We want to put a foldable mini camera quadcopter under our own brand, for walkers and families who want aerial shots without carrying a case. A contract maker will build it, about 20,000 a year. It has to stay under 250 g ready to fly, guards off, because above that our buyers run into registration rules. Folded, with the camera cover on, it should fit in 160 x 105 x 65 mm. I want 30 minutes in the air with the guards off, in dry weather from -10 to 45 °C. It sells in the middle of the market, so cost matters, but it mustn't feel like a toy.

The camera takes 48-megapixel stills. It should look straight down and at least 25° above the horizon, keep the picture level when the aircraft leans 30° sideways, and smooth out 15° of swing to either side. Beginners get propeller guards that come off by hand. A guard should take a 10 N shove against a wall without touching a blade, and the aircraft should survive coming down on one leg at 5 g. The camera needs a cover for the rucksack that keeps it from flopping about. Arms open and fold by hand and must stay open in flight. People swap the battery without tools, charge through ordinary USB-C and use a microSD card.

The maker is a plastics moulder that also assembles small electronics. They have no two-shot press, and assembly is by hand, so nothing should need fancy fixtures or adjustment.

The designer's answer:

**What 250 g and 30 minutes ask for**

I allow 26 g for guards and camera cover, so the heaviest flying state is budgeted at 275 g, or 2.7 N.

- Hover: 2.7 / 4 = 0.67 N per rotor. I want well over twice that in hand for wind.
- Energy: two 3.85 V, 2.25 Ah cells hold 17.3 Wh. Thirty minutes leaves 35 W.
- One-leg landing: with guards and camera cover the pieces add up to an estimated 296 g, 21 g over that budget, so I take 0.296 x 9.81 x 5 = 14.5 N.
- Guard against a wall: 10 N on the rim.

**Folding long arms beside a short body**

The rotors are 122.6 mm across and stand at x ±96, y ±73.3. Each axis is 77.5 mm from its arm hinge. The front arms sit 27 mm higher than the rear ones, so they fold back over them.

| Choice | Taken | Alternative | Why it loses |
|---|---|---|---|
| Arm levels | two, 27 mm apart | one level | two arms end to end take 2 x (77.5 + 9.6) = 174 mm; the limit is 160 |
| Propellers | two hinged blades | one piece | the folded front rotor is at y 37; a 61 mm radius makes the aircraft 182 mm long, or 189 mm wide if turned across |
| Holding the arm | sprung face cam | friction screw | friction holds the arm anywhere but doesn't press it on its stop |
| Camera axes | three | two, roll and pitch | nothing takes out the sideways swing |
| Battery | slides out astern | hatch in the belly | the belly is needed for vents and downward sensors |

**Hinges that stay open**

A spring in each arm's knuckle presses a sliding cam onto a fixed one. It gives 28 N at the stops and 51 N over the crests. The steep flank rises 1 mm in 25°, or 2.3 mm per radian, so leaving a stop takes at least 28 x 2.3 = 64 N mm before friction. The rotor's peak reaction is 16.5 N mm. At each stop about 10° of steep flank is still unused, so the spring keeps pressing despite wear and play.

A one-leg landing puts 14.5 N x 87 mm = 1.26 N m on the hinge. Its bearings, the pin above and the fixed cam below, are about 7 mm apart, so each sees about 180 N. The lower one has only 0.5 mm of full-diameter land: 180 / (6.7 x 0.5) = 54 MPa on the arm's plastic. The pin bears on 1.05 mm of it: 180 / (2.5 x 1.05) = 69 MPa. The frame's upper lug holds the pin in 1.45 mm of softer PC-ABS: up to 180 / (2.5 x 1.45) = 50 MPa, close to its yield. These are the hinge's weak spots; a thicker lug or a metal bush has to be worked out before release.

**Rotors and current**

The 1404 outrunners drive directly. At 1.8 N of lift each needs 16.5 mN m, so hover needs 16.5 x 0.67 / 1.8 = 6.1 mN m against 11 rated. Total lift is 7.2 N, 2.7 times the budgeted weight. Four motors at 5.5 A draw 22 A and the electronics up to 1.1 A more; the cells allow 22.5 A, so the firmware holds the four motors to 21.4 A together. That leaves 7.0 N of lift, 2.6 times the budgeted weight.

**Keeping the picture still**

Yaw, roll and pitch motors drive directly, with hollow shafts for the leads. Allowing 5 mm of imbalance:

| Axis | Torque needed | Rated | Range |
|---|---|---|---|
| Pitch | 10 g x 5 mm: 0.5 mN m | 2 mN m | -90° to +30° |
| Roll | 15 g x 5 mm: 0.7 mN m | 2 mN m | ±35° |
| Yaw, leaning 30° | 24 g x 5 mm x 0.5: 0.6 mN m | 2 mN m | ±20° |

Solid stops stand 3° beyond each range. Each motor has its own bearings, and an MR85 carries the camera's far side. Four soft silicone dampers carry the gimbal at an estimated 70 Hz; the rotors turn at about 160 Hz in a hover. Unpowered it hangs limp, so ribs in the camera cover hold it.

**Guards below the blades**

Each guard cups the motor pod from below, and a hinged strap snaps over the arm. Its rim reaches 70.6 mm from the rotor's axis and the blades 61.3 mm, so a wall meets the rim first. It covers 133° on the outer side only; the inner side and the top stay open. Fingers can reach the blades there: a label on the battery's rear face and the manual warn of it, and the firmware stops all four motors once a blade is blocked, though the first blow still lands.

**Pieces and how they are made**

| Pieces | Material | Process | What it asks of the shape |
|---|---|---|---|
| Frame, shell, belly, battery case and cap, camera halves, damper plate, small covers | PC-ABS | moulded | walls about 1 to 1.2 mm, draft, slides for side openings |
| Arms, arm covers, leg caps, blades, guards | PA6-GF30 | moulded | arm channel open below; blade edge 0.3 mm so that it fills |
| Guard straps | PA6 | moulded | open section with hinge knuckles |
| Lenses, windows, camera cover | PC | moulded | separate bonded lenses, as there is no two-shot press |
| Hinge cams | stainless 420 | metal injection moulded, hardened | lobes formed in the mould; 80,000 of each a year |
| Hinge pins, blade screws | stainless 304 | headed, thread rolled | simple steps in diameter |
| Hinge springs | spring steel | coiled | 2.8 mm inside, to pass the 2.5 mm pin |
| Yaw arm, roll yoke | aluminium A380 | die-cast | stock on one motor seat, milled square |
| Idler pin | brass C360 | turned | one chucking |
| Heat sink | aluminium 6063-T6 | extruded, sawn | constant section |
| Dampers, foot pads | silicone, EPDM | pressed | simple parting |
| Circuit boards | FR4 | reflow soldered | 0.8 mm thick |

Motors, cells, camera module, antennas, bearing, warning label and small screws are bought.

**Getting wires past the hinges**

Three wires run inside each arm, leave by a slot beside the knuckle and are soldered to the motor board above the battery. The front ones have slack in the shaft ahead of the battery, the rear ones under the floor. Harnesses drop down the same shaft to upright sockets on the main board. Thin coax runs to an antenna in each front leg. The gimbal's leads, but for the yaw motor's own, pass plug first through its 3.2 mm shafts.

**Assembly and repair**

1. Fit the motors to the arms, slide the arms between the frame's lugs, and turn the frame over to drop in spring and cams. The pin screws into the fixed cam; there is nothing to adjust.
2. Fit and solder the motor board.
3. Build the gimbal from the camera outwards and hang it on its dampers.
4. Fit the main board and sink from below, then the gimbal and satellite boards.
5. Close shell and belly with four screws each, all from below.
6. Fit the battery, camera cover, guards and blades.

The user can change blades, guards and battery. A new motor means soldering, and its wires lie under a bonded arm cover: the price of leaving plugs and cover screws out of the arms.

**Check against the brief**

| Target | Verdict |
|---|---|
| 20,000 a year, hand assembly, no two-shot | met with screws, snaps, bonding and soldering; the battery's cap is glued on too, as an ultrasonic weld would need a fixture of its own, and has still to be drop-tested |
| Folded 160 x 105 x 65 mm | met: about 143 x 92 x 57 mm, guards off |
| Under 250 g, guards off | missed: the pieces add up to an estimated 265 g, so about 16 g must come out, plus what the arm catches and stronger upper lugs add, from the frame, top shell, heat sink and satellite antenna; strength, cooling and satellite reception have to be worked out anew |
| 30 minutes, guards off | missed: even at 35 W, 17.3 Wh last 29.7 min only if drained flat; about 22 min estimated with guards; as bigger cells add weight and longer blades would strike the shell when folded, a lighter aircraft and more efficient blades of the same length must cut the draw, to be measured in a hover |
| -10 to 45 °C | to be tested, above all cold cells and the processor when parked in heat; 30 minutes at -10 °C is missed, as cold cells give less than the 17.3 Wh that already fall short: the draw must drop further still, or the pack be warmed before take-off |
| 48 megapixels | met by the chosen module |
| Down 90°, up 25° | met: 90° and 30° |
| Level at 30°, swing 15° | met: 35° and 20° |
| 10 N on a guard | from the side to be tested: estimated lift 2.8 mm, smallest gap to the blades over 3 mm; missed head-on, where the hinge gives at about 0.12 N m, so 120 / 70 = 1.7 N on a front guard already folds its arm back; every arm needs a hand-released catch good for 10 x 70 = 700 N mm |
| One leg at 5 g | to be tested at 14.5 N, with both hinge bearings and the frame's upper lug in view |
| Arms stay open | met in free flight: 64 against 16.5 N mm; not in a head-on bump; by hand they fold with about 120 / 77.5 = 1.5 N at the motor |
| Camera held in the bag | met: ribs 0.3 mm from yoke and camera |
| Guards and battery off by hand | met: strap snaps, two battery latches |
| USB-C and microSD | met: both in the rear wall |
| Middle-market cost | not costed: pieces, tools and assembly hours have to be priced before release; whether it feels like a toy is to be judged on a sample |

**Still to do**

The model below doesn't have the arm catches, the stronger upper lugs, the lighter pieces or the more efficient blades yet, and the aircraft isn't released until all of this has passed:

1. Arm catches: draw them, and push each guard from ahead or astern with 10 N.
2. Weight: weigh a lightened sample and try its satellite reception.
3. Blades: hover that sample for 30 minutes with the guards off, warm and at -10 °C.
4. Battery cap: drop the glued pack; it must hold.
5. Motor cut-out: block a running blade with a rod; all four motors must stop.
6. Knocks: load one leg with 14.5 N and push each guard from the side with 10 N; nothing may break or touch a blade.
7. Heat: fly at 45 °C, then leave it switched on and parked; the processor must stay within its rating.
8. Cost and feel: price pieces, tools and assembly hours, and judge a sample in the hand; both must suit the middle of the market.

design.py (build123d, millimetres) builds the pieces and their assembly, and ends with product, the parts list, where each made piece names the folder of its shop programs. Its other words: bodies: what moves as one, the first standing still; joins: how the copies of a body hold; joints: a tree, each at 0 in the pose drawn; stops: copies that meet at the end of a range; followers: pushed along until they touch; springs: their two ends; cables: drawn only; order: each copy with the way it comes from, and how far; show: about six seconds of the product at work; limbs: a latch, tab or flap that bends as part of its piece; yearly: how many are made in a year; spec: the ratings, loads, sizes and flows of such a product; drives: what moves each axis; tools: tool points with their payload; balances: it walks, flies, swims or balances. Part 1 of 3:

FILE: design.py
"""The nose points to -y; the aircraft's left is +x."""

import math
from bisect import bisect
from functools import cache
from itertools import accumulate

from build123d import *


WALL, SHELL_WALL, FRAME_WALL = 1.0, 1.15, 1.2  # of the small mouldings, the top shell and the frame
DRAFT = 0.7
PLAY = 0.3  # between mouldings that move
SIDES = (1, -1)

# Axes
ROTOR_X, ROTOR_Y = 96, 73.3
HINGE_X, HINGE_Y = 26, 40
ARMS = {  # way: along y; level: the arm's underside; sweep and guard: degrees from the x axis; ramp: start and skew of the ridge; blades: the rotor as it stands
    "front": dict(way=-1, level=36, sweep=20.5, guard=36, fold=110, ramp=(18, 1.2), blades=54),
    "rear": dict(way=1, level=9, sweep=24, guard=29, fold=111, ramp=(15.5, 0.6), blades=57.5),
}
YAW_Y, PITCH_Y, PITCH_Z = -62, -66.5, 18

# Body
SEAM = ARMS["front"]["level"] - PLAY
TAIL = 52
SHELL_ROWS = [  # y, half width, top, fullness
    (-86, 27.6, 44.9, 7), (-77, 28.6, 46.8, 6), (-65, 30.2, 49.3, 4.8), (-52, 31.4, 51.6, 4.2), (-42, 31.4, 52.9, 4), (-33, 30.8, 53.6, 3.8),
    (-24, 28.7, 53.9, 3.6), (-14, 24.9, 53.8, 3.6), (-5, 22.6, 53.3, 3.7), (8, 22, 52.2, 3.8), (28, 22, 50, 3.8), (54, 22, 46.7, 3.8)]
NOSE_Y, NOSE_R, NOSE_Z, NOSE_LEAN = -9.5, 74, 45, 24  # the nose is a cone: its axis, its radius at that height, its lean
NOSE_BACK, NOSE_GATE = 1.95, -77  # the insert's back face behind that cone, and its gate under the foot
CHIN = 31.5  # underside of the nose tray
HULL, HULL_FRONT, HULL_FOOT = 21.6, -50, 9
BELLY = 4
BAY, BAY_BACK, BAY_FRONT = 19.8, -42.5, -74.5
FLOOR = 15.8  # underside of the battery tunnel
DECK = 38.9  # top of the battery tunnel
TUNNEL, TUNNEL_END = 19.8, -22  # half width at its mouth, and its blind end
TUNNEL_R, HAUNCH_R, HAUNCH_Y = 2.8, 7.2, (36, 43)  # its corners; the upper ones grow ahead of the latches, to pass the wire ways
WING_EDGE = 20.7
WING_CURVE = [(21.7, SEAM + 2.3), (22.05, SEAM), (22.8, 32), (25.3, 26.2), (30.7, 21.8)]
WING_PLAN = [(20, 9), (30.6, 9), (30.6, 47.3, 2), (24.5, TAIL), (20, TAIL)]
WING_FRONT, WING_CUT = [(22, 13.2, SEAM + 0.2), (22.6, 14.2, 32.6), (24.6, 17.5, 27.3), (27.2, 20.7, 24.1), (29.4, 23.5, 22.5), (30.7, 27.5, 21.6)], 42  # its front edge sweeps back to the tip, and is cut at that angle above the horizontal
VENT_Y, VENT_Z, VENT_PITCH = 7.6, 45, 4
LAMP_Y, LAMP_Z, LAMP_SIZE, LENS_FLANGE = -64.5, 42, (10.5, 2), 2.6
NOSE_SCREW, WING_SCREW = (25.5, -54), (24.5, 47.3)
NOSE_SEAT, WING_SEAT = SEAM - 1.5, WING_EDGE - 1.9
DAMPERS = [(s * x, y) for s in SIDES for x, y in ((22.8, -68), (15.5, -47.8))]
PILOT, CLEAR, BOSS, HEAD_ROOM = 1.3, 1.9, 3.5, 3.5  # for 1.6 mm thread-forming screws
WIRE_WAY = (29.5, 34.5)  # y of the channel for the rear motors' wires
CATCH_Y, LATCH_Z = (43.4, 47), (26.5, 33)

# Boards: undersides, holes and connectors
BOARD = 0.8
MAIN_Z, MOTOR_BOARD_Z, GNSS_Z, GIMBAL_BOARD_Z = 11, 41.2, 45.7, 44.2
MAIN_SIZE, MOTOR_BOARD_SIZE, GNSS_SIZE, GIMBAL_BOARD_SIZE = (19, -40, 50.6), (17, 10.5, 50.5), (16, -22, 8.5), (15, -59, -38)  # half width, y from, y to
SINK_SCREWS = [(s * 15, y) for s in SIDES for y in (-19.5, 19.5)]
BELLY_SCREWS = [(s * 15, y) for s in SIDES for y in (-35.5, 37)]
MOTOR_BOARD_SCREWS = [(7, 13.5), (12.5, 47), (-12.5, 47)]
GNSS_SCREWS = [(s * 13, y) for s in SIDES for y in (-19, 5.5)]
GIMBAL_BOARD_SCREWS = [(s * 12, -55.5) for s in SIDES]
USB_X, CARD_X = 9.5, -6
BUTTON, STATUS, FLOW, RANGE = (6, -30), (-6, -30), (5.5, 31), (-5.5, 31)
PATCH_Y = -6.5
PHASE_X, PHASE_Y, PHASE_PITCH = 15.6, {"front": 23.8, "rear": 36.3}, 4  # the motor wires' pads
HARNESSES = {"motor": (10, (-5.5, -36.5)), "satellite": (6, (7.4, -36.5)), "gimbal": (4, (-13, -28))}  # ways, and the upright socket on the main board, which is reached down the shaft
TWIST_Z, TWIST_SQUEEZE = (30, 19), 0.7  # the motor harness's half turn, in which its cores close up
CAMERA_PLUG, AERIAL_PLUGS = (0, -28), {1: (13.5, -27.4), -1: (8, -27.4)}
MOTOR_BOARD_PLUG, GNSS_PLUG, GIMBAL_PLUG = (-3, 13.8), (5, -18.5), (-6.5, -41.5)
LEAD_PLUGS, LEAD_PLUG_Y = {"yaw": 6.3, "sensor": 2.1, "pitch": -2.1, "roll": -6.3}, -55.5  # on the gimbal board
CELL_TABS, CELL_TAB_Z = (-12, 0, 12), 23
PACK_PEGS, PEG_D, THERMISTOR_PADS = [(0, 38.4), (-6, 22)], 1.2, [(-1.1, 35.6), (0.4, 35.6)]  # x and z on the protection board

# Arms, in their own frame: x along the arm from the hinge, +y the side that folds against the body
ROOT, NECK, POD = 4.3, 2.9, 9.6  # half widths
ROOT_H, RIDGE_H, NECK_H, POD_H = 8.4, 11.3, 8.9, 7
STRAP_X = (49, 58.5)
ARM_TAPER = math.degrees(math.atan((ROOT - NECK) / (STRAP_X[0] - 2)))  # of each side, from root to neck
LEG_PLAN = [(7.5, -5.3, 0.8), (10.9, -5.3, 1), (13.2, -2.9, 1), (13.2, 2.9, 1), (10.9, 5.3, 1), (7.5, 5.3, 0.8)]  # from the rotor's axis
FOOT_PLAN = [(7.5, -4.5, 1), (12.6, -4.5, 1.4), (12.6, 4.5, 1.4), (7.5, 4.5, 1)]
PAD_H, LEG_DEPTH = 0.6, 29
SLOT_X, SLOT_Z = (5.4, 10.5), (2.2, 6)  # where the wires leave the arm
MOTOR_CIRCLE, MOTOR_PLATE = 9, 1.2  # three M1.6

# Hinge, heights from the arm's underside
PIN_D, CAM_D, KEY_R, KEY_W, KEY_ANGLES = 2.5, 5.6, 3.2, 1.2, (60, 120, 240, 300)
JOURNAL_D, JOURNAL_H, EAR_R, EAR_W = 6.7, 1.2, 4.8, 2.4  # the fixed cam is the arm's lower bearing; its ear keys it in the lug
LUG_UNDER, LUG_OVER, LUG_TOP, KNUCKLE_ROOF = -4.5, ROOT_H + 0.05, ROOT_H + 1.5, ROOT_H - 1.4
CAM_FOOT, CAM_BASE, CUP_FLOOR, CUP_H = LUG_UNDER + 0.1, 2.3, 0.7, 4.1
CAM_CREST, CAM_SLOPE, CAM_RAMP = 12.5, (17.5, 0.3), (25, 1)  # a lobe: degrees of crest, then degrees and drop of its gentle and its steep flank
CAM_LEAD = 0.4  # of the steep flank is left when the arm meets its stop
LOBE_H = CAM_SLOPE[1] + CAM_RAMP[1]
CAM_LIFT = LOBE_H - CAM_LEAD
SPRING_SEAT = CAM_FOOT + CAM_BASE + CAM_LEAD + LOBE_H + CUP_FLOOR
SPRING_WIRE, SPRING_D, SPRING_FREE, SPRING_FITTED = 0.8, 4.4, 7.8, KNUCKLE_ROOF - SPRING_SEAT  # 28 N at the stops, 51 N over the crests: an arm gives at about 0.12 N m, and springs back from 42 degrees

# Rotors
BELL_R, BELL_TOP, BOSS_TOP, PIVOT_R = 8.8, 8, 9.4, 5
HUB_D, HUB_H, SHOULDER_D, SHOULDER_H = 6.4, 3.3, 2.8, 3.5
BLADE_ROWS = [  # from the pivot: x, leading edge y and z, trailing edge y and z, thickness
    (2, 1.9, 2.2, -1.9, 1.2, 2.0), (5, 2.7, 2.5, -3.1, 0.9, 1.9), (8.5, 3.2, 2.7, -7.9, -0.4, 1.7), (12, 3.5, 2.8, -10.7, -2.2, 1.5), (18, 3.8, 2.9, -9.9, -2.6, 1.35), (25, 4, 2.9, -8.5, -1.5, 1.2),
    (34, 3.8, 2.9, -6.7, -0.2, 1.1), (43, 3.3, 2.9, -5, 1, 1), (50, 2.5, 2.9, -3.6, 1.8, 0.95), (54.5, 1.7, 2.8, -2.5, 2.1, 0.9), (56.3, 0.4, 2.65, -1.3, 2.4, 0.85)]
BLADE_FOIL, BLADE_EDGE = [(0.04, 0.62), (0.14, 0.9), (0.35, 1), (0.68, 0.96), (0.9, 0.78), (1, 0.35)], 0.3  # the aerofoil as shares of chord and thickness, and its trailing edge; its tail is fuller, to fill
BLADE_STATIONS = [2, 3.5, 5, 6.7, 8.5, 10.2, 12, 15, 19, 25, 32, 39, 45, 50, 53, 55, 56.3]

# Guards, heights from the arm's underside
GUARD_R, GUARD_INNER, GUARD_STEP, GUARD_BAR = 69.5, 43.5, 33.3, 2
GUARD_ROWS = [(0, 1.5, 3.8), (12, 1.6, 3.8), (28, 2.6, 3.8), (43.5, 4.9, 3.7), (55, 8.8, 3.4), (63, 13.6, 3.3), (69.5, 16.9, 2.8), (73, 17.5, 2.7)]  # radius, middle, depth
CRADLE_FLOOR, CRADLE_MID, CRADLE_RIM, CRADLE_GAP, CRADLE_WALL = -1.2, 1.5, 4.4, 0.15, 1.15
KNUCKLE_Y, KNUCKLE_Z, KNUCKLE_R = -4.9, 3.2, 1.4
BARB = 0.6

# Gimbal but for its outside
GM_D, GM_H, GM_CIRCLE = 12, 5.8, 7.5  # the three motors
CAMERA_R, CAMERA_W, SNOUT, LENS_X = 8.5, 11.7, (9.5, 6.5, -9.5), -2.4  # snout: half width, half height, face
YOKE_IN, YOKE_T, YOKE_BAR, YOKE_R = 12, 1.4, 9.5, 7
YAW_ARM_TOP, YAW_ARM_W = 35.2, 6.5
ROLL_FACE = PITCH_Y + YOKE_BAR + YOKE_T + GM_H
PLATE_Z = YAW_ARM_TOP + GM_H
COVER_H, COVER_WALL = 2.5, 1
GIMBAL_RANGES, OVERRUN = {"yaw": (-20, 20), "roll": (-35, 35), "pitch": (-90, 30)}, 3  # the controller's ranges; the stops stand that far beyond
SLOT_W, CHIN_SLOT = 7, (33.2, 34.4)

# Gimbal shield: a tub with a band round its shoulder, and a collar that steps back from it
SHIELD_WALL, SHIELD_BOW, SHIELD_BACK = 1.2, 87, HULL_FRONT + 0.05
SHIELD_FOOT, SHIELD_BAND, SHIELD_TOP, FOOT_R = 8, (24.3, 26.1), CHIN - 0.2, 3.6
TUB_PLANS = {SHIELD_FOOT - 1: (-78.4, 18.8, 4.5), SHIELD_BAND[1]: (-79, 19.8, 4.5)}  # at a height: front, half width, corner radius
BAND_PLAN, COLLAR_PLAN = (-79.8, 20.8, 4.6), (-75, 18.6, 3.6)
SHUT_OFF = 3.5  # the lean of slits and open edges, where the mould's halves shut on each other
SNAP_Z, SNAP_ROOT, SNAP_Y, SNAP_TIP, SNAP_X, LEAF_H = 17, -63, -47.5, -44.6, 20.75, 6.6  # the two latches: height, root, the barb's face, tip and crest, width at the root
LIP_W, LIP_END = 16, -47.5  # the floor's lip, which lies in a notch of the belly cover
CRADLE_RIBS, SNOUT_RIBS = (PITCH_Z - 3.5, PITCH_Z + 3.5), (-4, 4)  # heights of the ribs in the corners, and x of those on the floor; they hold the unpowered gimbal

# Battery
PACK_FRONT, CAP_FRONT, CAP_BACK = TUNNEL_END + 0.5, TAIL + 0.2, 59.8
PACK_MID = (FLOOR + DECK) / 2
CAP_FOOT = MAIN_Z + BOARD + 5.1  # clear of a USB-C plug's overmould, 12.35 x 6.5
CELL = (34, 66, 8.1)
PACK_BOARD_Y, PLUG_Z = 57.6, MOTOR_BOARD_Z + BOARD + 1.4

ALONG_X = Plane.YZ  # sketch (y, z), height +x
ALONG_Y = Plane((0, 0, 0), (1, 0, 0), (0, -1, 0))  # sketch (x, z), height -y


def tan(degrees):
    return math.tan(math.radians(degrees))


def polar(r, degrees, centre=(0, 0)):
    return centre[0] + r * math.cos(math.radians(degrees)), centre[1] + r * math.sin(math.radians(degrees))


def outline(points, inset=0.0):
    """A polygon through (x, y) or (x, y, corner radius), its sides moved in by inset."""
    at = [Vector(p[0], p[1]) for p in points]
    hand = math.copysign(1, sum(a.cross(b).Z for a, b in zip(at, at[1:] + at[:1])))
    corners = []
    for k, p in enumerate(at):
        u, v = (p - at[k - 1]).normalized(), (at[(k + 1) % len(at)] - p).normalized()
        nu, nv = Vector(-u.Y, u.X) * hand, Vector(-v.Y, v.X) * hand
        mitre, convex = (nu + nv) / (1 + nu.dot(nv)), math.copysign(1, u.cross(v).Z * hand)
        p = p + mitre * inset
        if len(points[k]) < 3 or not points[k][2]:
            corners.append([p])
            continue
        r = max(points[k][2] - convex * inset, 0.1) * convex
        centre = p + mitre * r
        corners.append([centre - nu * r, centre - mitre.normalized() * r, centre - nv * r])
    return joined(corners)


def belt(circles, inset=0.0):
    """The outline that runs anticlockwise round circles (x, y, radius); a negative radius is a hollow."""
    wheels = [(Vector(x, y), r - inset) for x, y, r in circles]
    outs = [math.atan2((b - a).Y, (b - a).X) - math.acos((r - s) / (b - a).length) for (a, r), (b, s) in zip(wheels, wheels[1:] + wheels[:1])]
    corners = []
    for k, (centre, r) in enumerate(wheels):
        turn = (outs[k] - outs[k - 1]) % math.tau if r > 0 else -((outs[k - 1] - outs[k]) % math.tau)
        corners.append([centre + Vector(math.cos(a := outs[k - 1] + turn * t), math.sin(a)) * r for t in (0, 0.5, 1)])
    return joined(corners)


def joined(corners):
    """The wire through corners: each a point, or the three points of an arc."""
    edges = []
    for a, b in zip(corners, corners[1:] + corners[:1]):
        if len(a) == 3:
            edges.append(Edge.make_three_point_arc(*a))
        if (a[-1] - b[0]).length > 1e-6:
            edges.append(Edge.make_line(a[-1], b[0]))
    return Wire(edges)


def stack(plan, levels, at=Plane.XY, draw=outline):
    """A ruled solid through a plan at (height, inset) levels."""
    return Solid.make_loft([draw(plan, inset).moved(at.location * Location((0, 0, z))) for z, inset in levels], ruled=True)


def prism(plan, z0, z1, draft=0.0, inset=0.0, at=Plane.XY, draw=outline):
    """A plan drawn from z0 to z1, narrowing that way by its draft."""
    if draft:
        return stack(plan, [(z0, inset), (z1, inset + abs(z1 - z0) * tan(draft))], at, draw)
    return Solid.extrude(Face(draw(plan, inset).moved(at.location * Location((0, 0, z0)))), at.z_dir * (z1 - z0))


def box(x0, x1, y0, y1, r=0.0):
    return [(x0, y0, r), (x1, y0, r), (x1, y1, r), (x0, y1, r)]


def slot(x, y, length, width):
    return box(x - length / 2, x + length / 2, y - width / 2, y + width / 2, min(length, width) / 2 - 0.05)


def flipped(plan, side):
    return [(side * p[0], *p[1:]) for p in plan]


def symmetric(half):
    """A plan from its +x half."""
    return half + [p for p in flipped(half, -1)[::-1] if p[0]]


def post(d, z0, z1, xy=(0, 0), draft=0.0, at=Plane.XY):
    """A round pin of diameter d at z0, narrowing toward z1 by its draft."""
    base, h = Plane(at.from_local_coords((*xy, z0)), at.x_dir, at.z_dir * math.copysign(1, z1 - z0)), abs(z1 - z0)
    return Solid.make_cone(d / 2, d / 2 - h * tan(draft), h, base) if draft else Solid.make_cylinder(d / 2, h, base)


def turned(profile):
    """A (radius, z) profile turned about z."""
    return Solid.revolve(Face(outline(profile).moved(ALONG_Y.location)), 360, Axis.Z)


def both(shape):
    return [shape, shape.mirror(Plane.YZ)]


def one(shape):
    """The single solid that a boolean left."""
    (solid,) = shape.solids()
    return solid


def blunted(room, axis, end, r=WALL / 2):
    """A room with the edges of its first (0) or last (-1) face along an axis rounded, so that it leaves no sharp inside corner."""
    return room.fillet(r, room.faces().sort_by(axis)[end].edges())


def eased(rows, x):
    """The row at x, on curves through the given rows that never overshoot them."""
    rates = [[(v - u) / (b[0] - a[0]) for u, v in zip(a, b)] for a, b in zip(rows, rows[1:])]
    slopes = [rates[0], *([2 * p * q / (p + q) if p * q > 0 else 0 for p, q in zip(a, b)] for a, b in zip(rates, rates[1:])), rates[-1]]
    k = min(max(bisect([r[0] for r in rows], x) - 1, 0), len(rows) - 2)
    h = rows[k + 1][0] - rows[k][0]
    t = (x - rows[k][0]) / h
    return [(1 + 2 * t) * (1 - t) ** 2 * a + t * (1 - t) ** 2 * h * p + t * t * (3 - 2 * t) * b + t * t * (t - 1) * h * q for a, b, p, q in zip(rows[k], rows[k + 1], slopes[k], slopes[k + 1])]


def steps(a, b, count):
    return [a + (b - a) * k / count for k in range(count + 1)]


def arch(y, half, foot, top, fullness):
    """The body's section at y: a superellipse from one side over the crown to the other, leaning in for draft."""
    high, lean = top - foot, (top - foot) * tan(1.5)
    fine = []
    for k, t in enumerate(steps(0, math.pi, 400)):
        rise = math.sin(t) ** (2 / fullness) if 0 < k < 400 else 0
        fine.append(Vector((half - lean * rise) * math.copysign(abs(math.cos(t)) ** (2 / fullness), math.cos(t)), y, foot + high * rise))
    run = [0, *accumulate(math.hypot((b.X - a.X) * 0.6, b.Z - a.Z) for a, b in zip(fine, fine[1:]))]
    spots = [(bisect(run, s) - 1, s) for s in steps(0, run[-1], 16)[1:-1]]
    points = [fine[0], *(fine[i] + (fine[i + 1] - fine[i]) * ((s - run[i]) / (run[i + 1] - run[i])) for i, s in spots), fine[-1]]
    ways = [Vector(-lean, 0, way * high).normalized() * (run[-1] / 16) for way in SIDES]
    return Edge.make_spline(points, ways, parameters=list(range(17)), scale=False)


def arm_sizes(kind):
    """The rotor's place and the guard's direction in the arm's frame."""
    arm, dx, dy = ARMS[kind], ROTOR_X - HINGE_X, ROTOR_Y - HINGE_Y
    return polar(math.hypot(dx, dy), arm["sweep"] - math.degrees(math.atan2(dy, dx))), arm["sweep"] - arm["guard"]


def pod_plane(kind):
    """On the rotor's axis, with x toward the leg and the middle of the guard."""
    rotor, way = arm_sizes(kind)
    return Plane((*rotor, 0), (*polar(1, way), 0), (0, 0, 1))


def hand_of(kind, side):
    """1 for the arms that are as drawn, -1 for their mirror images."""
    return -ARMS[kind]["way"] * side


def hinge_place(kind, side):
    arm = ARMS[kind]
    return Location((side * HINGE_X, arm["way"] * HINGE_Y, arm["level"]), (0, 0, 90 - side * (90 - arm["way"] * arm["sweep"])))


def handed(shape, hand):
    with BuildPart() as piece:
        add(shape if hand > 0 else shape.mirror(Plane.XZ))
    return piece.part


# ---------------------------------------------------------------- body


@cache
def canopy(wall=0.0):
    """The body above the seam, or the room that lies a wall inside it and runs past its open sides."""
    past, sections = 0.6 * wall, []
    for y in steps(SHELL_ROWS[0][0] - past, TAIL + past, 22):
        _, half, top, fullness = eased(SHELL_ROWS, y)
        slope = eased(SHELL_ROWS, y + 0.5)[1] - eased(SHELL_ROWS, y - 0.5)[1]
        curve = arch(y, half - wall * math.hypot(1, slope), SEAM - past, top - wall, fullness)
        sections.append(Wire([curve, Edge.make_line(curve @ 1, curve @ 0)]))
    return Solid.make_loft(sections)


def nose(inset=0.0):
    """All that lies behind the nose's face, moved in by inset."""
    radius = lambda z: NOSE_R - inset / math.cos(math.radians(NOSE_LEAN)) + (z - NOSE_Z) * tan(NOSE_LEAN)
    return Solid.make_cone(radius(25), radius(60), 35, Plane((0, NOSE_Y, 25), (0, 1, 0), (0, 0, 1)))


def wing_room(inset=0.0):
    """All that lies under the left wing's curve, moved in by inset."""
    curve = Edge.make_spline([(x, 0, z) for x, z in WING_CURVE])
    points = [curve @ t + Vector(0, 1, 0).cross(curve % t) * inset for t in steps(0, 1, 6)]
    rim = [points[-1], (points[-1].X, 0, 15), (15, 0, 15), (15, 0, points[0].Z), points[0]]
    return Solid.extrude(Face(Wire([Edge.make_spline(points), *Wire.make_polygon(rim, close=False).edges()])), (0, 60, 0))


def wing_sweep():
    """All that lies behind the left wing's front edge."""
    plane = Plane((0, 0, 0), (0, 1, 0), (1, 0, tan(WING_CUT)))
    edge = [Vector(p.X, p.Y) for p in (plane.to_local_coords(Vector(p)) for p in WING_FRONT)]
    top, tip = edge[0] + Vector(-0.5, 3), edge[-1]
    rim = [tip, (TAIL + 5, tip.Y - 2), (TAIL + 5, top.Y), top]
    return Solid.extrude(plane * Face(Wire([Edge.make_spline([top, *edge]), *Wire.make_polygon(rim, close=False).edges()])), plane.z_dir * 50)


def tail_rake(gap=0.0):
    """All that lies behind the shell's rear edge, which leans forward toward the crown."""
    return prism([(TAIL + gap, 0), (TAIL + gap, SEAM + 1), (TAIL + gap - 3, SEAM + 15), (70, SEAM + 15), (70, 0)], -35, 35, at=ALONG_X)


def shell_windows():
    """What the left slide forms: four vents and the lamp's window."""
    vents = [prism(slot(VENT_Y + k * VENT_PITCH, VENT_Z, 1.3, 2.1), 16.5, 34, at=ALONG_X) for k in range(4)]
    return [*vents, prism(slot(LAMP_Y, LAMP_Z, *LAMP_SIZE), 26.5, 36, at=ALONG_X)]


def arm_notch():
    """The shell's opening for the left front arm, open and folded."""
    top = ARMS["front"]["level"] + ROOT_H + PLAY
    return prism([(-47.7, 30), (-46.8, top, 0.8), (-27, top, 3), (-20, top + 2.6, 3), (-11, top + 2.6, 3), (-5.2, 41, 4), (-4.5, 30)], 19, 45, at=ALONG_X)


@cache
def make_top_shell():
    wing = (wing_room() - wing_room(SHELL_WALL) - prism(box(0, 21.3, 0, 60), SEAM, 50)) & prism(WING_PLAN, WING_EDGE, SEAM + 2) & wing_sweep()
    with BuildPart() as shell:
        add(canopy())
        add(canopy(SHELL_WALL), mode=Mode.SUBTRACT)
        add(both(wing))
        add(prism(box(-40, 40, -90, -60), 30, 55) - nose(), mode=Mode.SUBTRACT)
        add(tail_rake(), mode=Mode.SUBTRACT)
        add(both(post(BOSS, SEAM, 55, NOSE_SCREW, -1) & canopy(WALL / 2)))
        add(both(post(BOSS - 0.1, WING_EDGE, 32, WING_SCREW, -1) & wing_room(WALL / 2)))
        add(both(post(PILOT + 0.05, SEAM, SEAM + 5.5, NOSE_SCREW, 0.6)) + both(post(PILOT + 0.05, WING_EDGE, WING_EDGE + 4.6, WING_SCREW, 0.6)), mode=Mode.SUBTRACT)
        add(both(arm_notch()), mode=Mode.SUBTRACT)
        add([half for window in shell_windows() for half in both(window)], mode=Mode.SUBTRACT)
    return shell.part


@cache
def make_side_lens():
    """The left one, in the body's frame: it fills its window, and a flange under it is bonded to the inside of the shell."""
    with BuildPart() as lens:
        add(prism(slot(LAMP_Y, LAMP_Z, *LAMP_SIZE), 27.4, 33, inset=0.05, at=ALONG_X) & canopy(0.1))
        add(prism(slot(LAMP_Y, LAMP_Z - LAMP_SIZE[1] / 2 - 0.3, LAMP_SIZE[0], LENS_FLANGE), 27.4, 33, at=ALONG_X) & canopy(SHELL_WALL + 0.03))
    return lens.part


@cache
def make_side_lens_right():
    with BuildPart() as lens:
        add(make_side_lens().mirror(Plane.YZ))
    return lens.part


@cache
def make_nose_insert():
    pitch, rise = 3.2, 2.1
    cell = [(0, -1.15), (1.3, -0.6), (1.3, 0.6), (0, 1.15), (-1.3, 0.6), (-1.3, -0.6)]
    places = [((k + row % 2 / 2) * pitch, 38.2 + row * rise) for row in range(3) for k in range(-8, 8)]
    places = [(x, z) for x, z in places if abs(x) < min(14 + (z - 38.2) * 2.3, 22.5)]
    field = prism(symmetric([(14.8, 36.6, 1), (25.2, 41.2, 1.2), (23.6, 43.8, 1.5)]), 70, 90, at=ALONG_Y)
    with BuildPart() as insert:
        add((nose(0.25) - nose(NOSE_BACK)) & prism(box(-35, 35, -90, -60), SEAM, 50))
        add(canopy(SHELL_WALL + 0.05), mode=Mode.INTERSECT)
        add((nose(1) - nose(3.6)) & prism(box(-19, 19, -90, -60), SEAM, SEAM + WALL))  # the foot that is bonded to the chin
        add(field - nose(0.75), mode=Mode.SUBTRACT)  # the honeycomb lies sunk in a frame
        add(Compound([prism([(x + u, z + v) for u, v in cell], 70, 90, at=ALONG_Y) for x, z in places]) - nose(1), mode=Mode.SUBTRACT)
    return insert.part


def tray(levels):
    """The nose tray through (height, inset) levels: its plan is the shell's rim."""
    wires = []
    for z, inset in levels:
        rim = [Vector(eased(SHELL_ROWS, y)[1] - inset - max(y + 12, 0) ** 2 / 90, y, z) for y in steps(-84, 0, 14)]
        far = [Vector(-p.X, p.Y, z) for p in rim[::-1]]
        wires.append(Wire([Edge.make_spline(rim), Edge.make_line(rim[-1], far[0]), Edge.make_spline(far), Edge.make_line(far[-1], rim[0])]))
    return Solid.make_loft(wires, ruled=True)


def tunnel(inset=0.0, front=TUNNEL_END, back=TAIL + 1, lead=0.0):
    """The battery tunnel, which narrows toward its blind end; lead is a chamfer there."""
    low, high = FLOOR + FRAME_WALL, DECK - FRAME_WALL
    section = lambda r: [(-TUNNEL, low, TUNNEL_R), (TUNNEL, low, TUNNEL_R), (TUNNEL, high, r), (-TUNNEL, high, r)]
    rows = [(back, TUNNEL_R, 0), (HAUNCH_Y[1], TUNNEL_R, 0), (HAUNCH_Y[0], HAUNCH_R, 0), *([(front + lead, HAUNCH_R, 0)] if lead else []), (front, HAUNCH_R, lead)]
    return Solid.make_loft([outline(section(r), inset + more + (TAIL - y) * tan(0.52)).moved(ALONG_Y.offset(-y).location) for y, r, more in rows], ruled=True)


def cam_plan():
    """The sliding cam's section: round, with four keys that go in only with the lobes in line."""
    half = math.degrees(math.asin(KEY_W / CAM_D))
    keys = [[Vector(*p).rotate(Axis.Z, angle) for p in (polar(CAM_D / 2, -half), (KEY_R, -KEY_W / 2), (KEY_R, KEY_W / 2), polar(CAM_D / 2, half))] for angle in KEY_ANGLES]
    edges = [e for key in keys for e in Wire.make_polygon(key, close=False).edges()]
    return Wire(edges + [Edge.make_three_point_arc(keys[k - 1][3], polar(CAM_D / 2, angle - 30), keys[k][0]) for k, angle in enumerate(KEY_ANGLES)])


def cam_bore():
    """In the arm: the journal's seat with its lead-in, and the keyed bore that the cam slides in."""
    keys = [prism(box(0, KEY_R, -KEY_W / 2, KEY_W / 2), 0, KNUCKLE_ROOF, 0.25, -0.1, Plane.XY.rotated((0, 0, angle))) for angle in KEY_ANGLES]
    return post(CAM_D + 0.28, 0, KNUCKLE_ROOF, draft=0.5).fuse(*keys, post(JOURNAL_D + 0.1, 0, JOURNAL_H), post(JOURNAL_D + 0.4, 0, 0.3, draft=30))


def cam_turn(kind, side):
    """The fixed cam's angle to the open arm: crest stands on crest when the arm is half folded, and the ear points inboard."""
    return hand_of(kind, side) * (CAM_CREST + 2 * CAM_SLOPE[0] + CAM_RAMP[0] * (CAM_LIFT - 2 * CAM_SLOPE[1]) / CAM_RAMP[1] + 90)


EAR_PLAN = [(0, -EAR_W / 2), (EAR_R, -EAR_W / 2, 0.5), (EAR_R, EAR_W / 2, 0.5), (0, EAR_W / 2)]


def hinge_bores(kind):
    """Through the left lugs: the fixed cam's seat and its ear's recess from below, the pin's hole and its head's recess from above."""
    ear = prism(EAR_PLAN, LUG_UNDER - 0.1, CAM_FOOT + CAM_BASE, inset=-0.05, at=Plane.XY.rotated((0, 0, cam_turn(kind, 1))))
    below = [ear, post(JOURNAL_D + 0.08, 0.5, LUG_UNDER - 0.1, draft=-0.52)]
    above = [post(PIN_D + 0.05, LUG_TOP + 1, LUG_OVER - 0.5), post(4.6, LUG_TOP, LUG_TOP + 2.5, draft=-2)]
    return [[s.moved(hinge_place(kind, 1)) for s in group] for group in (below, above)]


def hinge_pocket(kind):
    """The room between the left lugs. Its slanted wall is the open arm's stop, and lies flat on the arm's tapered side."""
    arm = ARMS[kind]
    slant = arm["sweep"] - ARM_TAPER
    stop = lambda x: HINGE_Y + ROOT / math.cos(math.radians(slant)) + (x - HINGE_X) * tan(slant)
    plan = [(HULL - 0.1, 12), (HULL - 0.1, stop(HINGE_X) - 0.1, 3), (HINGE_X, stop(HINGE_X)), (45, stop(45)), (45, 11.5)]
    return prism([(p[0], arm["way"] * p[1], *p[2:]) for p in plan], arm["level"] - PLAY, arm["level"] + LUG_OVER)


def fold_stop(kind):
    """A pad on the left wall that the folded arm's side meets."""
    arm = ARMS[kind]
    hand, (x0, x1) = hand_of(kind, 1), (12, 14.5)
    side = lambda x, z: arm_width(x) - z * tan(DRAFT)
    pad = Solid.make_loft([outline([(x, hand * y) for x, y in ((x0, side(x0, z)), (x1, side(x1, z)), (x1 + 0.3, 5.5), (x0 - 0.3, 5.5))]).moved(Location((0, 0, z))) for z in (-PLAY - 0.1, 3)], ruled=True)
    return pad.moved(hinge_place(kind, 1) * Location((0, 0, 0), (0, 0, hand * arm["fold"])))


HULL_PLAN = symmetric([(HULL, HULL_FRONT, 0.6), (HULL, TAIL, 1)])
REAR_LUG_PLAN = [(20.1, 21.2), (30.55, 27.8, 2), (30.55, 47.2, 2), (24.3, TAIL - 0.3), (20.1, TAIL - 0.3)]
HOUSING_PLAN = [(20.3, 22), (30.3, 28.3, 1.7), (30.3, 47.1, 1.7), (24.4, TAIL - 0.35), (20.3, TAIL - 0.35)]  # the wall that stands on the upper lug and closes the room under the wing
LUG_TIE_Y, LUG_TIE_Z = (21, 44), 7.6  # a strip under the hull's foot ties the lower lug to it
FRONT_SEAT_PLAN = [(20, -47.4), (28.2, -47.4, 0.6), (28.6, -38.5, 2), (24, -35), (20, -35)]


def frame_windows():
    """The lattices: windows through the floor, the largest round the main board's sockets, and through the deck."""
    floor = [box(s * 0.8, s * 12, y0, y1, 1.5) for s in SIDES for y0, y1 in ((-19, -4), (-2.4, 14), (15.6, 32), (33.6, 48))]
    deck = [box(s * 0.8, s * 10, y0, y1, 1.5) for s in SIDES for y0, y1 in ((-19, -6), (-4.4, 9), (17.5, 31), (32.6, 48))]
    floor += [box(s * 13.2, s * 16.4, -14.5, 14.5, 1.5) for s in SIDES] + [symmetric([(12.6, -40, 1), (12.6, -32.6, 1), (17, -32.6, 1), (17, -24, 1)])]
    deck += [box(s * 11.5, s * 16, y0, y1, 1.5) for s in SIDES for y0, y1 in ((-14.5, 1.5), (10, 27))]
    return [prism(w, FLOOR - 1, FLOOR + 2.7) for w in floor], [prism(w, DECK + 1, DECK - 3.4) for w in deck]


def frame_channels():
    """Open from above on the left: the rear motor's wire way, walled off from the battery, and the battery latch's catch."""
    wall = prism([(10, FLOOR), (20.95, FLOOR), (20.6, DECK - 0.3, HAUNCH_R + 0.95), (10, DECK - 0.3)], 0, -TAIL, at=ALONG_Y)
    return [prism(box(16.5, 25.5, *WIRE_WAY, 0.3), 45, ARMS["rear"]["level"] + LUG_OVER - 0.1, 0.5, -0.3) - wall, prism(box(18, 22.1, *CATCH_Y), 45, LATCH_Z[0] - 0.5, 0.5, -0.15)]


def wire_window():
    """Behind the folded left rear arm: the wires' slack bows through it into the room under the floor."""
    level = ARMS["rear"]["level"]
    return [prism(box(*WIRE_WAY, level + 3, top), 23, x, at=ALONG_X) for x, top in ((19.2, FLOOR - 0.1), (20.95, level + LUG_OVER))]


def ports():
    """Notches in the rear wall for the USB-C socket (mouth 8.34 x 2.56) and the microSD card (11 x 1)."""
    z = MAIN_Z + BOARD
    return [prism(box(x - w, x + w, 50, TAIL + 1), HULL_FOOT - 1, z + h, 1) for x, w, h in ((USB_X, 4.9, 3.5), (CARD_X, 6.2, 2.2))]


def shaft():
    """The open shaft ahead of the battery, where the harnesses drop to the main board."""
    return prism(box(-20.1, 20.1, BAY_BACK + FRAME_WALL, TUNNEL_END - FRAME_WALL, 0.95), SEAM + 4, FLOOR + FRAME_WALL, 0.55)


def gimbal_bay():
    """From below: the bay, the opening through the nose tray, the chin's arch and the dampers' cups."""
    bay = prism(box(-BAY - 0.3, BAY + 0.3, -60, BAY_BACK, 1.5), HULL_FOOT - 1, SEAM - FRAME_WALL, 0.55)
    opening = prism(symmetric([(14, BAY_FRONT, 3), (19, -70, 3), (19, -51.5, 1), (11.5, -51.5, 1), (11.5, BAY_BACK - 0.5, 1)]), CHIN - 1, SEAM + 2, 1)
    chin = prism(symmetric([(20.8, 30), (16.2, 33.8), (5.6, 33.8), (4.6, 32.2)]), 71, 90, at=ALONG_Y)
    cups = [post(5.4, CHIN - 1, SEAM - FRAME_WALL, xy, 3) for xy in DAMPERS if xy[1] < HULL_FRONT]
    return [blunted(bay, Axis.Z, -1, 0.6), opening, chin, *cups]


def gate_recess():
    """Under the nose insert, clear of what is left of its gate; it is open to the gimbal's bay."""
    return prism(box(-2.5, 2.5, NOSE_GATE - 0.8, BAY_FRONT + 1.5, 0.5), SEAM + 0.1, SEAM - 0.5, 5)


def shield_catch():
    """The window in the bay's left wall that the shield's barb snaps into."""
    return prism(box(SNAP_Y - 0.05, SNAP_TIP + 0.3, SNAP_Z - 2.8, SNAP_Z + 2.8, 0.4), BAY - 1, 40, at=ALONG_X)


def chin_slot():
    return prism(slot(0, sum(CHIN_SLOT) / 2, SLOT_W, CHIN_SLOT[1] - CHIN_SLOT[0]), 75.5, 95, at=ALONG_Y)


def ridge_room():
    """Over the left rear pocket, for the ridge of the folded arm."""
    return prism([(HULL - 0.1, 11), (HULL - 0.1, 22.6), (31, 28.6), (45, 29), (45, 10.5)], ARMS["rear"]["level"] + 4, WING_EDGE)


def tray_hollows():
    """The nose tray's pockets, open above, between its seats and bosses."""
    hollow = (tray([(SEAM + 1, 1.3), (34.2, 1.35), (CHIN + 1.25, 2.9)]) & nose(3.2)) - prism(box(-21, 21, -90, 5), 30, 40)
    seats = [prism([(HINGE_X, -HINGE_Y, 4.8), (HINGE_X - 1, 4 - HINGE_Y, 4.1)], 38, 30, -1, draw=belt), prism(FRONT_SEAT_PLAN, 38, 30, -1, -0.3), prism(box(19, 25.5, -35, -23), 38, 30, -1),
             prism(box(19, 23, -51, 5), 38, 30, -1), prism(box(19, 34, -20, 5), 38, 30, -1), prism(slot(NOSE_SCREW[0] - 3, NOSE_SCREW[1], 11.6, 5.6), 38, 30, -1), prism(box(19, 34, -80, DAMPERS[0][1] + 3.6), 38, 30, -1)]
    return list(hollow.cut(*(half for seat in seats for half in both(seat))).solids())


@cache
def make_frame():
    front, rear = ARMS["front"]["level"], ARMS["rear"]["level"]
    wing_block = prism(HOUSING_PLAN, WING_EDGE, 31.5, 1) & wing_room(SHELL_WALL + 0.1)
    wing_block -= prism([(19, 22.8), (28.6, 28.9), (28.6, 46.7), (24.1, 50.2), (19, 50.2)], SEAM + 1, WING_EDGE, 0.6, -0.2)
    with BuildPart() as frame:
        add(tray([(SEAM, 0.05), (33.6, 0.1), (CHIN, 2.3)]) & nose(0.25))
        add(prism(HULL_PLAN, SEAM, HULL_FOOT, 0.52))
        add(tray_hollows(), mode=Mode.SUBTRACT)
        add(both(prism([(HULL - 0.05, 29), (20.7, SEAM + 1), (23, SEAM + 1), (23, 29)], -11, -TAIL - 1, at=ALONG_Y)), mode=Mode.SUBTRACT)  # where the wings lap over
        add(prism(box(-20.75, 20.75, 28, DECK, 3.6), -TUNNEL_END + FRAME_WALL, -TAIL, at=ALONG_Y))  # the deck
        # rear hinge housings
        add(both(stack(REAR_LUG_PLAN, [(WING_EDGE, 0), (rear + LUG_UNDER, 0.16)])) + both(wing_block))
        add(prism(box(-HULL + 0.15, HULL - 0.15, 0, TAIL + 1), HULL_FOOT, 0, -1) - both(prism(box(19, 23, *LUG_TIE_Y), HULL_FOOT + 1, LUG_TIE_Z, 1)), mode=Mode.SUBTRACT)
        # front hinge seats, and the walls behind the folded arms
        add(both(prism(FRONT_SEAT_PLAN, SEAM - 0.5, front + LUG_TOP, 1) & canopy(SHELL_WALL + 0.1).moved(Location((0, 0, -0.01)))))
        add(both(stack([(HINGE_X, -HINGE_Y, 4.7), (HINGE_X - 1.6, 4 - HINGE_Y, 3.4)], [(34.5, 0), (CHIN + 0.4, 0.05), (CHIN, 0.35)], draw=belt)))  # the oval bosses under them
        add(both(prism(box(27, 29.9, -47.4, -44), CHIN + 1.2, front + 5, 1)))  # the open arm's stop
        add(both(prism([(-36, SEAM - 0.5), (-36, 47), (-14, 47), (-9, 41), (-9, SEAM - 0.5)], 20, 22, at=ALONG_X) & prism(box(20.1, HULL - 0.1, -36, -9), SEAM - 0.5, 47, 0.55) & canopy(SHELL_WALL + 0.2)))
        add(both(prism(box(19, 23, -34.4, -29.2), 50, front + 1.5, 2)), mode=Mode.SUBTRACT)  # the front motors' wires
        add([half for kind in ARMS for half in both(hinge_pocket(kind))] + both(ridge_room()), mode=Mode.SUBTRACT)
        add([half for kind in ARMS for half in both(fold_stop(kind))])
        # rooms
        under_floor = prism(box(-20.1, 20.1, BAY_BACK + FRAME_WALL, TAIL - 1.35, 0.9), HULL_FOOT - 1, FLOOR, DRAFT)
        add([blunted(tunnel(), Axis.Y, 0, 0.6), blunted(shaft(), Axis.Z, 0, 0.6), blunted(under_floor, Axis.Z, -1, 0.6)], mode=Mode.SUBTRACT)
        add([*gimbal_bay(), chin_slot(), gate_recess(), *both(shield_catch())], mode=Mode.SUBTRACT)
        add([prism(slot(x, BAY_BACK + 0.5, 1.5, 4), HULL_FOOT - 1, FLOOR - 0.8, DRAFT) for x in steps(-12, 12, 8)], mode=Mode.SUBTRACT)  # air inlet
        add([w for group in frame_windows() for w in group] + ports(), mode=Mode.SUBTRACT)
        add([half for channel in frame_channels() + wire_window() for half in both(channel)], mode=Mode.SUBTRACT)
        add(both(prism([(22.9, 25), (28.6, 28.6), (28.6, 32.6), (22.9, 32.6)], rear + LUG_UNDER - 1, rear - 1.6, 1)), mode=Mode.SUBTRACT)
        # bosses and holes
        bosses = [(xy, MOTOR_BOARD_Z) for xy in MOTOR_BOARD_SCREWS] + [(xy, GNSS_Z) for xy in GNSS_SCREWS]
        add([post(BOSS, z, DECK - 0.5, xy, -1) for xy, z in bosses] + [post(BOSS, MAIN_Z + BOARD, FLOOR + 0.5, xy, -1) for xy in SINK_SCREWS + BELLY_SCREWS])
        add([post(PILOT, z, min(z - 4, DECK + 1), xy) for xy, z in bosses] + [post(PILOT, MAIN_Z + BOARD, FLOOR, xy) for xy in SINK_SCREWS + BELLY_SCREWS], mode=Mode.SUBTRACT)
        add([half for kind in ARMS for group in hinge_bores(kind) for bore in group for half in both(bore)], mode=Mode.SUBTRACT)
        for xy, seat, start in ((NOSE_SCREW, NOSE_SEAT, CHIN - 1), (WING_SCREW, WING_SEAT, 4)):
            add(both(post(HEAD_ROOM - 0.3, seat, start, xy, -0.55)) + both(post(CLEAR, seat - 0.5, seat + 2.2, xy)), mode=Mode.SUBTRACT)
        add([post(2.8, SEAM - 2, SEAM + 1, xy) for xy in DAMPERS], mode=Mode.SUBTRACT)
    return frame.part


BELLY_PLAN = symmetric([(HULL - 0.25, HULL_FRONT + 0.25, 1.5), (HULL - 0.25, TAIL - 0.25, 1.5)])
BELLY_VENTS = [slot(0, y, 23, 2.2) for y in steps(-13, 13, 4)]


def tie_notches():
    """In the belly cover's rim, round the rear lugs' ties."""
    return both(prism(box(19.7, 23, *LUG_TIE_Y), HULL_FOOT + 1, LUG_TIE_Z - 0.15, 5, -0.5))


def lip_notch():
    """In the belly cover's front wall, for the shield's lip."""
    return prism(box(-LIP_W / 2 - 0.1, LIP_W / 2 + 0.1, HULL_FRONT - 12, HULL_FRONT + 3), SHIELD_FOOT - 0.45, HULL_FOOT + 1, -5)


def belly_body(levels, corner):
    """The cover's room, with the chamfer's edges rounded."""
    plan = [(x, y, corner) for x, y, _ in BELLY_PLAN]
    body = stack(plan, levels)
    return body.fillet(0.6, [e for e in body.edges() if abs((e @ 0 - e @ 1).Z) < 1e-6 and e.center().Z < HULL_FOOT - 0.5])


@cache
def make_belly_cover():
    floor, (y0, y1) = BELLY + WALL, (BAY_BACK, BAY_BACK + WALL)
    rib = [(y0 - 0.8, floor - 0.3), (y0 - 0.8, floor), (y0 - 0.05, floor, 0.5), (y0, HULL_FOOT), (y1, HULL_FOOT), (y1 + 0.05, floor, 0.5), (y1 + 0.8, floor), (y1 + 0.8, floor - 0.3)]
    with BuildPart() as cover:
        add(stack(BELLY_PLAN, [(HULL_FOOT, 0), (7, 0.1), (BELLY, 2.2)]))
        add(belly_body([(HULL_FOOT + 1, WALL), (7.3, WALL + 0.1), (floor, 2.75)], 3.6), mode=Mode.SUBTRACT)
        add([lip_notch(), *tie_notches()], mode=Mode.SUBTRACT)
        add(prism(rib, -21, 21, at=ALONG_X) & stack(BELLY_PLAN, [(HULL_FOOT + 1, 0.5), (7, 0.6), (BELLY, 2.7)]))
        add([prism(box(x - w, x + w, TAIL - 1.2, TAIL - 0.3), HULL_FOOT - 0.2, MAIN_Z - 0.1) for x, w in ((USB_X, 4.6), (CARD_X, 5.9))])
        add([post(5.2, MAIN_Z, BELLY + 0.5, xy, -1) for xy in BELLY_SCREWS])
        add([post(HEAD_ROOM - 0.2, MAIN_Z - 1.7, BELLY - 1, xy, -1) for xy in BELLY_SCREWS] + [post(CLEAR, 8, 12, xy) for xy in BELLY_SCREWS], mode=Mode.SUBTRACT)
        add([prism(plan, BELLY - 1, BELLY + 2) for plan in (*BELLY_VENTS, slot(*STATUS, 7, 1.8))], mode=Mode.SUBTRACT)
        add([post(6.4, BELLY - 1, BELLY + 2, xy) for xy in (BUTTON, FLOW, RANGE)], mode=Mode.SUBTRACT)
    return cover.part


@cache
def make_power_button():
    """On the belly's inside: a cap on a sprung leaf, its stem under the board's switch."""
    with BuildPart() as button:
        with BuildSketch():
            Circle(3)
        extrude(amount=2.2)
        add(prism(box(-1.5, 1.5, -10.2, 0), 1.2, 2.2))
        add(prism(box(-5, 5, -10.7, -9), WALL, 2.2))
        add(post(2, 2, MAIN_Z - BELLY - 1.85, draft=1))
    return button.part


@cache
def make_status_lens():
    with BuildPart() as lens:
        with BuildSketch(Plane.XY.offset(WALL)):
            RectangleRounded(9, 4, 1)
        extrude(amount=1.2)
        add(prism(slot(0, 0, 7, 1.8), 0, WALL, inset=0.05))
        add(prism(slot(0, 0, 6, 1.6), 2 * WALL, MAIN_Z - BELLY - 1.4, 1))
    return lens.part


@cache
def make_sensor_window():
    with BuildPart() as window:
        with BuildSketch(Plane.XY.offset(WALL)):
            RectangleRounded(FLOW[0] - RANGE[0] + 8.4, 8.4, 2)
        extrude(amount=WALL)
        with BuildSketch(Plane.XY.offset(0.2)):
            with Locations((FLOW[0], 0), (RANGE[0], 0)):
                Circle(3.1)
        extrude(amount=WALL - 0.2)
    return window.part


# ---------------------------------------------------------------- arms, rotors and guards


def arm_plan(kind):
    """The circles that the arm's outline runs round: knuckle, neck, motor pod."""
    rotor, (x0, x1) = arm_sizes(kind)[0], (STRAP_X[0] - 2, STRAP_X[1] + 0.5)
    return [(0, 0, ROOT), (x0, -NECK - 12, -12), (x1, -NECK - 6, -6), (*rotor, POD), (x1, NECK + 12, -12), (x0, NECK + 12, -12)]


def arm_crest(kind, y):
    """The (x, z) line of the arm's top at y: root, skewed ramp, ridge, neck and pod."""
    (start, skew), rotor = ARMS[kind]["ramp"], arm_sizes(kind)[0]
    x = start + skew * y
    ridge = RIDGE_H - (RIDGE_H - NECK_H) * (x + 4 - 20) / (STRAP_X[0] - 21)
    return [(-9, ROOT_H), (x, ROOT_H), (x + 4, ridge), (STRAP_X[0] - 1, NECK_H), (STRAP_X[1] + 1, NECK_H), (rotor[0] - POD - 0.5, POD_H), (99, POD_H)]


def arm_roof(kind, down=0.0):
    """All that lies under the arm's top."""
    profile = lambda y: [(x, z - down) for x, z in arm_crest(kind, y)]
    narrow = Solid.make_loft([Wire.make_polygon([(x, y, z) for x, z in [*profile(y), (99, -3), (-9, -3)]]) for y in (-6, 6)], ruled=True)
    return one(narrow + prism([*profile(0)[4:], (99, -3), (STRAP_X[1] + 1, -3)], 20, -20, at=ALONG_Y)).clean()


def arm_width(x):
    return ROOT - (ROOT - NECK) * min(x / (STRAP_X[0] - 2), 1)


def arm_bevel(kind, side):
    """What the bevel takes off one top edge, from the knuckle to where the pod flares."""
    line = [(x, arm_width(x), z) for x, z in arm_crest(kind, side * 3.2)[:5]]
    line += [(STRAP_X[1] + 5, NECK + 4.5, NECK_H - 0.5)]
    return Solid.make_loft([Wire.make_polygon([(x, side * y, h) for y, h in ((w - 2.3, z + 1.5), (w + 0.7, z - 1.5), (w + 0.7, z + 1.5))]) for x, w, z in line], ruled=True)

def arm_hollow(kind, inset, z0, z1, draft):
    """The channel and the pod's room, between knuckle and leg."""
    room = prism(arm_plan(kind), z0, z1, draft, inset, draw=belt) & prism(box(4.3 + inset, 120, -30, 30), z0 - 0.1, z1 + 0.1, draft)
    return room - prism(box(7.5 - inset, 15, -9, 9), z0 - 1, z1 + 1, -draft, at=pod_plane(kind))


def wire_channel(kind):
    """The arm's hollow, rounded where its roof meets the side walls."""
    room = one(arm_hollow(kind, 1.1, 0, RIDGE_H, DRAFT) & arm_roof(kind, MOTOR_PLATE))
    roof, ends = ([e for f in room.faces() if test(f) for e in f.edges()] for test in (
        lambda f: f.normal_at().Z > 0.5, lambda f: f.normal_at().X < -0.99 or f.normal_at().dot(pod_plane(kind).x_dir) > 0.99))
    return room.fillet(WALL / 2, [e for e in roof if roof.count(e) == 1 and e not in ends])


def leg_bore(kind):
    """From above: the antenna's room in the front leg, and the notch for its cable."""
    return [prism(LEG_PLAN, POD_H + 1, POD_H - LEG_DEPTH, 0.55, 0.95, pod_plane(kind)), prism(box(6.1, 9.5, -0.9, 0.9), POD_H + 1, 3, 1, at=pod_plane(kind))]


def foot_recess(kind):
    x, y, _ = pod_plane(kind).from_local_coords((12.6, 0, 0))
    return prism(box(y - 2.4, y + 2.4, -6.6, 0, 0.8), x + 0.6, x - 3.4, 3, at=ALONG_X)


def wire_slot():
    return prism(box(*SLOT_X, *SLOT_Z, 0.4), -2, -12, at=ALONG_Y)


def wire_notch():
    """In the arm's top edge, over the slot."""
    return prism([(5.6, 2), (9.4, 4.6), (5.6, 4.6)], ROOT_H + 1, ROOT_H - MOTOR_PLATE - 0.1, 1)


def motor_holes(kind):
    return [polar(MOTOR_CIRCLE / 2, a, arm_sizes(kind)[0]) for a in (0, 120, 240)]


@cache
def arm_shape(kind):
    rotor, pod, level = arm_sizes(kind)[0], pod_plane(kind), ARMS[kind]["level"]
    with BuildPart() as arm:
        add(prism(arm_plan(kind), 0, RIDGE_H + 1.5, DRAFT, draw=belt) & arm_roof(kind))
        add([arm_bevel(kind, side) for side in SIDES], mode=Mode.SUBTRACT)
        if kind == "front":
            add(stack(LEG_PLAN, [(PAD_H - level, 0.65), (PAD_H + 0.4 - level, 0.35), (0, 0), (POD_H - 0.9, 0.07), (POD_H - 0.6, 0.3)], pod))
            add([*leg_bore(kind), prism(LEG_PLAN, PAD_H - level - 0.1, POD_H - LEG_DEPTH - WALL, 0.55, 1.45, pod)], mode=Mode.SUBTRACT)
        else:
            add(stack(FOOT_PLAN, [(-level, 0.8), (0.7 - level, 0.15), (0, 0), (1.6, 0.05), (2.6, 0.8)], pod))
            add(foot_recess(kind), mode=Mode.SUBTRACT)
        # wire channel, the cover's rebate, the motor's holes and the hinge's bore
        add(wire_channel(kind), mode=Mode.SUBTRACT)
        add(arm_hollow(kind, 0.8, 0, 0.9, 0), mode=Mode.SUBTRACT)
        add([post(1.8, 5, 8, xy) for xy in motor_holes(kind)] + [post(4, 5, 8, rotor), prism(slot(rotor[0] - 6.4, rotor[1], 2.4, 4.2), 5, 7.5)], mode=Mode.SUBTRACT)
        add([cam_bore(), post(PIN_D + 0.1, 0, ROOT_H), post(PIN_D + 0.7, ROOT_H, ROOT_H - 0.35, draft=45)], mode=Mode.SUBTRACT)
        add([wire_slot(), wire_notch()], mode=Mode.SUBTRACT)
    return arm.part


@cache
def arm_cover_shape(kind):
    """The motor's three screws come out through it."""
    (x, y), *others = motor_holes(kind)
    with BuildPart() as cover:
        add(arm_hollow(kind, 0.85, 0, 0.9, 0))
        add([prism(slot(x + 3, y, 9.5, HEAD_ROOM), -1, 2), *(post(HEAD_ROOM, -1, 2, xy) for xy in others)], mode=Mode.SUBTRACT)
    return cover.part


@cache
def make_foot_pad():
    with BuildPart() as pad:
        add(prism(LEG_PLAN, 0, PAD_H, inset=0.75))
        add(prism(LEG_PLAN, PAD_H, PAD_H + 2.5, 1, 1.47))
    return pad.part


@cache
def make_leg_cap():
    with BuildPart() as cap:
        add(prism(LEG_PLAN, 0, -WALL, 0.55, 1.02))
    return cap.part


@cache
def make_antenna():
    """It is stuck to the inner wall of the leg's bore."""
    with BuildPart() as antenna:
        with BuildSketch():
            Rectangle(0.6, 5.6)
        extrude(amount=23)
    return antenna.part


def cam_lobes(foot, outer):
    """Two lobes that stand on z = foot."""
    radial = lambda angle, high: Wire.make_polygon([(*polar(r, angle), z) for r, z in ((1, foot - 0.3), (3.4, foot - 0.3), (3.4, foot + high), (1, foot + high))])
    flank = [(CAM_CREST / 2 + CAM_SLOPE[0] * t, LOBE_H - CAM_SLOPE[1] * t) for t in (0, 0.5)] + [(CAM_CREST / 2 + CAM_SLOPE[0] + CAM_RAMP[0] * t, CAM_RAMP[1] * (1 - t)) for t in steps(0, 1, 5)]
    lobe = Solid.make_loft([radial(*station) for station in flipped(flank, -1)[::-1] + flank], ruled=True) & (post(outer, -5, 5) - post(3.2, -5, 5))
    return [lobe, lobe.rotate(Axis.Z, 180)]


CAM_TAP, THREAD_RELIEF = 2, 0.45


@cache
def make_fixed_cam():
    """A greased cup with its lobes inside and a thread for the pin; its x is the ear's way."""
    top, r, bore = JOURNAL_H - 0.1 - CAM_FOOT, JOURNAL_D / 2, CAM_D / 2 + 0.05
    with BuildPart() as cam:
        add(turned([(0, 0), (r, 0), (r, top - 0.3), (r - 0.1, top), (bore, top), (bore, CAM_BASE), (0, CAM_BASE)]))
        add(prism(EAR_PLAN, 0, CAM_BASE))
        add([lobe.rotate(Axis.Z, 90) for lobe in cam_lobes(CAM_BASE, 2 * bore + 0.4)])
        add([post(CAM_TAP, 0, CAM_BASE), post(CAM_TAP + 0.1, CAM_BASE - THREAD_RELIEF, CAM_BASE)], mode=Mode.SUBTRACT)
    return cam.part


@cache
def make_sliding_cam():
    """A cup for the spring, which sits on z = 0, with its lobes underneath and its keys at the rim."""
    rim = CUP_H - CUP_FLOOR
    with BuildPart() as cam:
        add(post(CAM_D, -CUP_FLOOR, rim))
        extrude(Face(cam_plan()).moved(Location((0, 0, rim))), rim - JOURNAL_H, dir=(0, 0, -1))
        add([lobe.rotate(Axis.X, 180) for lobe in cam_lobes(CUP_FLOOR, CAM_D - 0.2)])
        add([post(SPRING_D + 0.2, 0, rim), post(PIN_D + 0.1, -5, 5)], mode=Mode.SUBTRACT)
    return cam.part


@cache
def make_hinge_spring():
    with BuildPart() as spring:
        with BuildSketch():
            Circle(SPRING_D / 2)
            Circle(SPRING_D / 2 - SPRING_WIRE, mode=Mode.SUBTRACT)
        extrude(amount=SPRING_FITTED)
    return spring.part


PIN_HEAD, PIN_SOCKET, PIN_SHOULDER, PIN_END = (4.2, 1.1), (1.3, 1), CAM_FOOT + CAM_BASE - LUG_TOP, CAM_FOOT - LUG_TOP


@cache
def make_hinge_pin():
    """M2 shoulder screw with a button head and a hexagon socket; it draws the fixed cam up against the spring, and is set with thread lock."""
    r, (d, h), (across, deep) = PIN_D / 2, PIN_HEAD, PIN_SOCKET
    with BuildPart() as pin:
        with BuildSketch(Plane.XZ):
            Polygon((0, h), (1.2, h), (d / 2, 0.35), (d / 2, 0), (r, 0), (r, PIN_SHOULDER), (CAM_TAP / 2, PIN_SHOULDER), (CAM_TAP / 2, PIN_END + 0.2), (CAM_TAP / 2 - 0.2, PIN_END), (0, PIN_END), align=None)
        revolve(axis=Axis.Z)
        with BuildSketch(Plane.XY.offset(h)):
            RegularPolygon(across / 2, 6, major_radius=False)
        extrude(amount=-deep, mode=Mode.SUBTRACT)
    return pin.part


@cache
def make_motor_base():
    """Foot, bearing tube and the nine-tooth core of a 1404 outrunner."""
    with BuildPart() as base:
        add(turned([(2.5, 0), (8.3, 0), (8.3, 1), (5.8, 1), (5.8, 2), (2.9, 2), (2.9, 2.9), (3.6, 2.9), (3.6, 5.7), (2.9, 5.7), (2.9, 6.2), (2.5, 6.2), (2.5, 4.2), (2.1, 4.2), (2.1, 2.9), (2.5, 2.9)]))
        with BuildSketch(Plane.XY.offset(2.9)):
            with PolarLocations(0, 9):
                Polygon((3.3, -0.6), (6.3, -0.6), (6.2, -1.9), (6.75, -1.9), (7, 0), (6.75, 1.9), (6.2, 1.9), (6.3, 0.6), (3.3, 0.6), align=None)
        extrude(amount=2.8)
        add([post(1.6, 0, 2, polar(MOTOR_CIRCLE / 2, a)) for a in (0, 120, 240)] + [prism(slot(-6.9, 0, 2, 4.2), 0, 1.2)], mode=Mode.SUBTRACT)
    return base.part


@cache
def make_motor_winding():
    with BuildPart() as winding:
        with BuildSketch(Plane.YZ.offset(3.7)):
            with Locations((0, 4.3)):
                RectangleRounded(2.5, 4.1, 0.8)
                Rectangle(1.2, 2.8, mode=Mode.SUBTRACT)
        coil = extrude(amount=2.4)
        add([coil.rotate(Axis.Z, 40 * k) for k in range(1, 9)])
        add(turned([(3, 5.75), (3.9, 5.75), (3.9, 6.2), (3, 6.2)]))
    return winding.part


@cache
def make_motor_bearing():
    with BuildPart() as bearing:
        with BuildSketch():
            Circle(2.5)
            Circle(1.02, mode=Mode.SUBTRACT)
        extrude(amount=2)
    return bearing.part
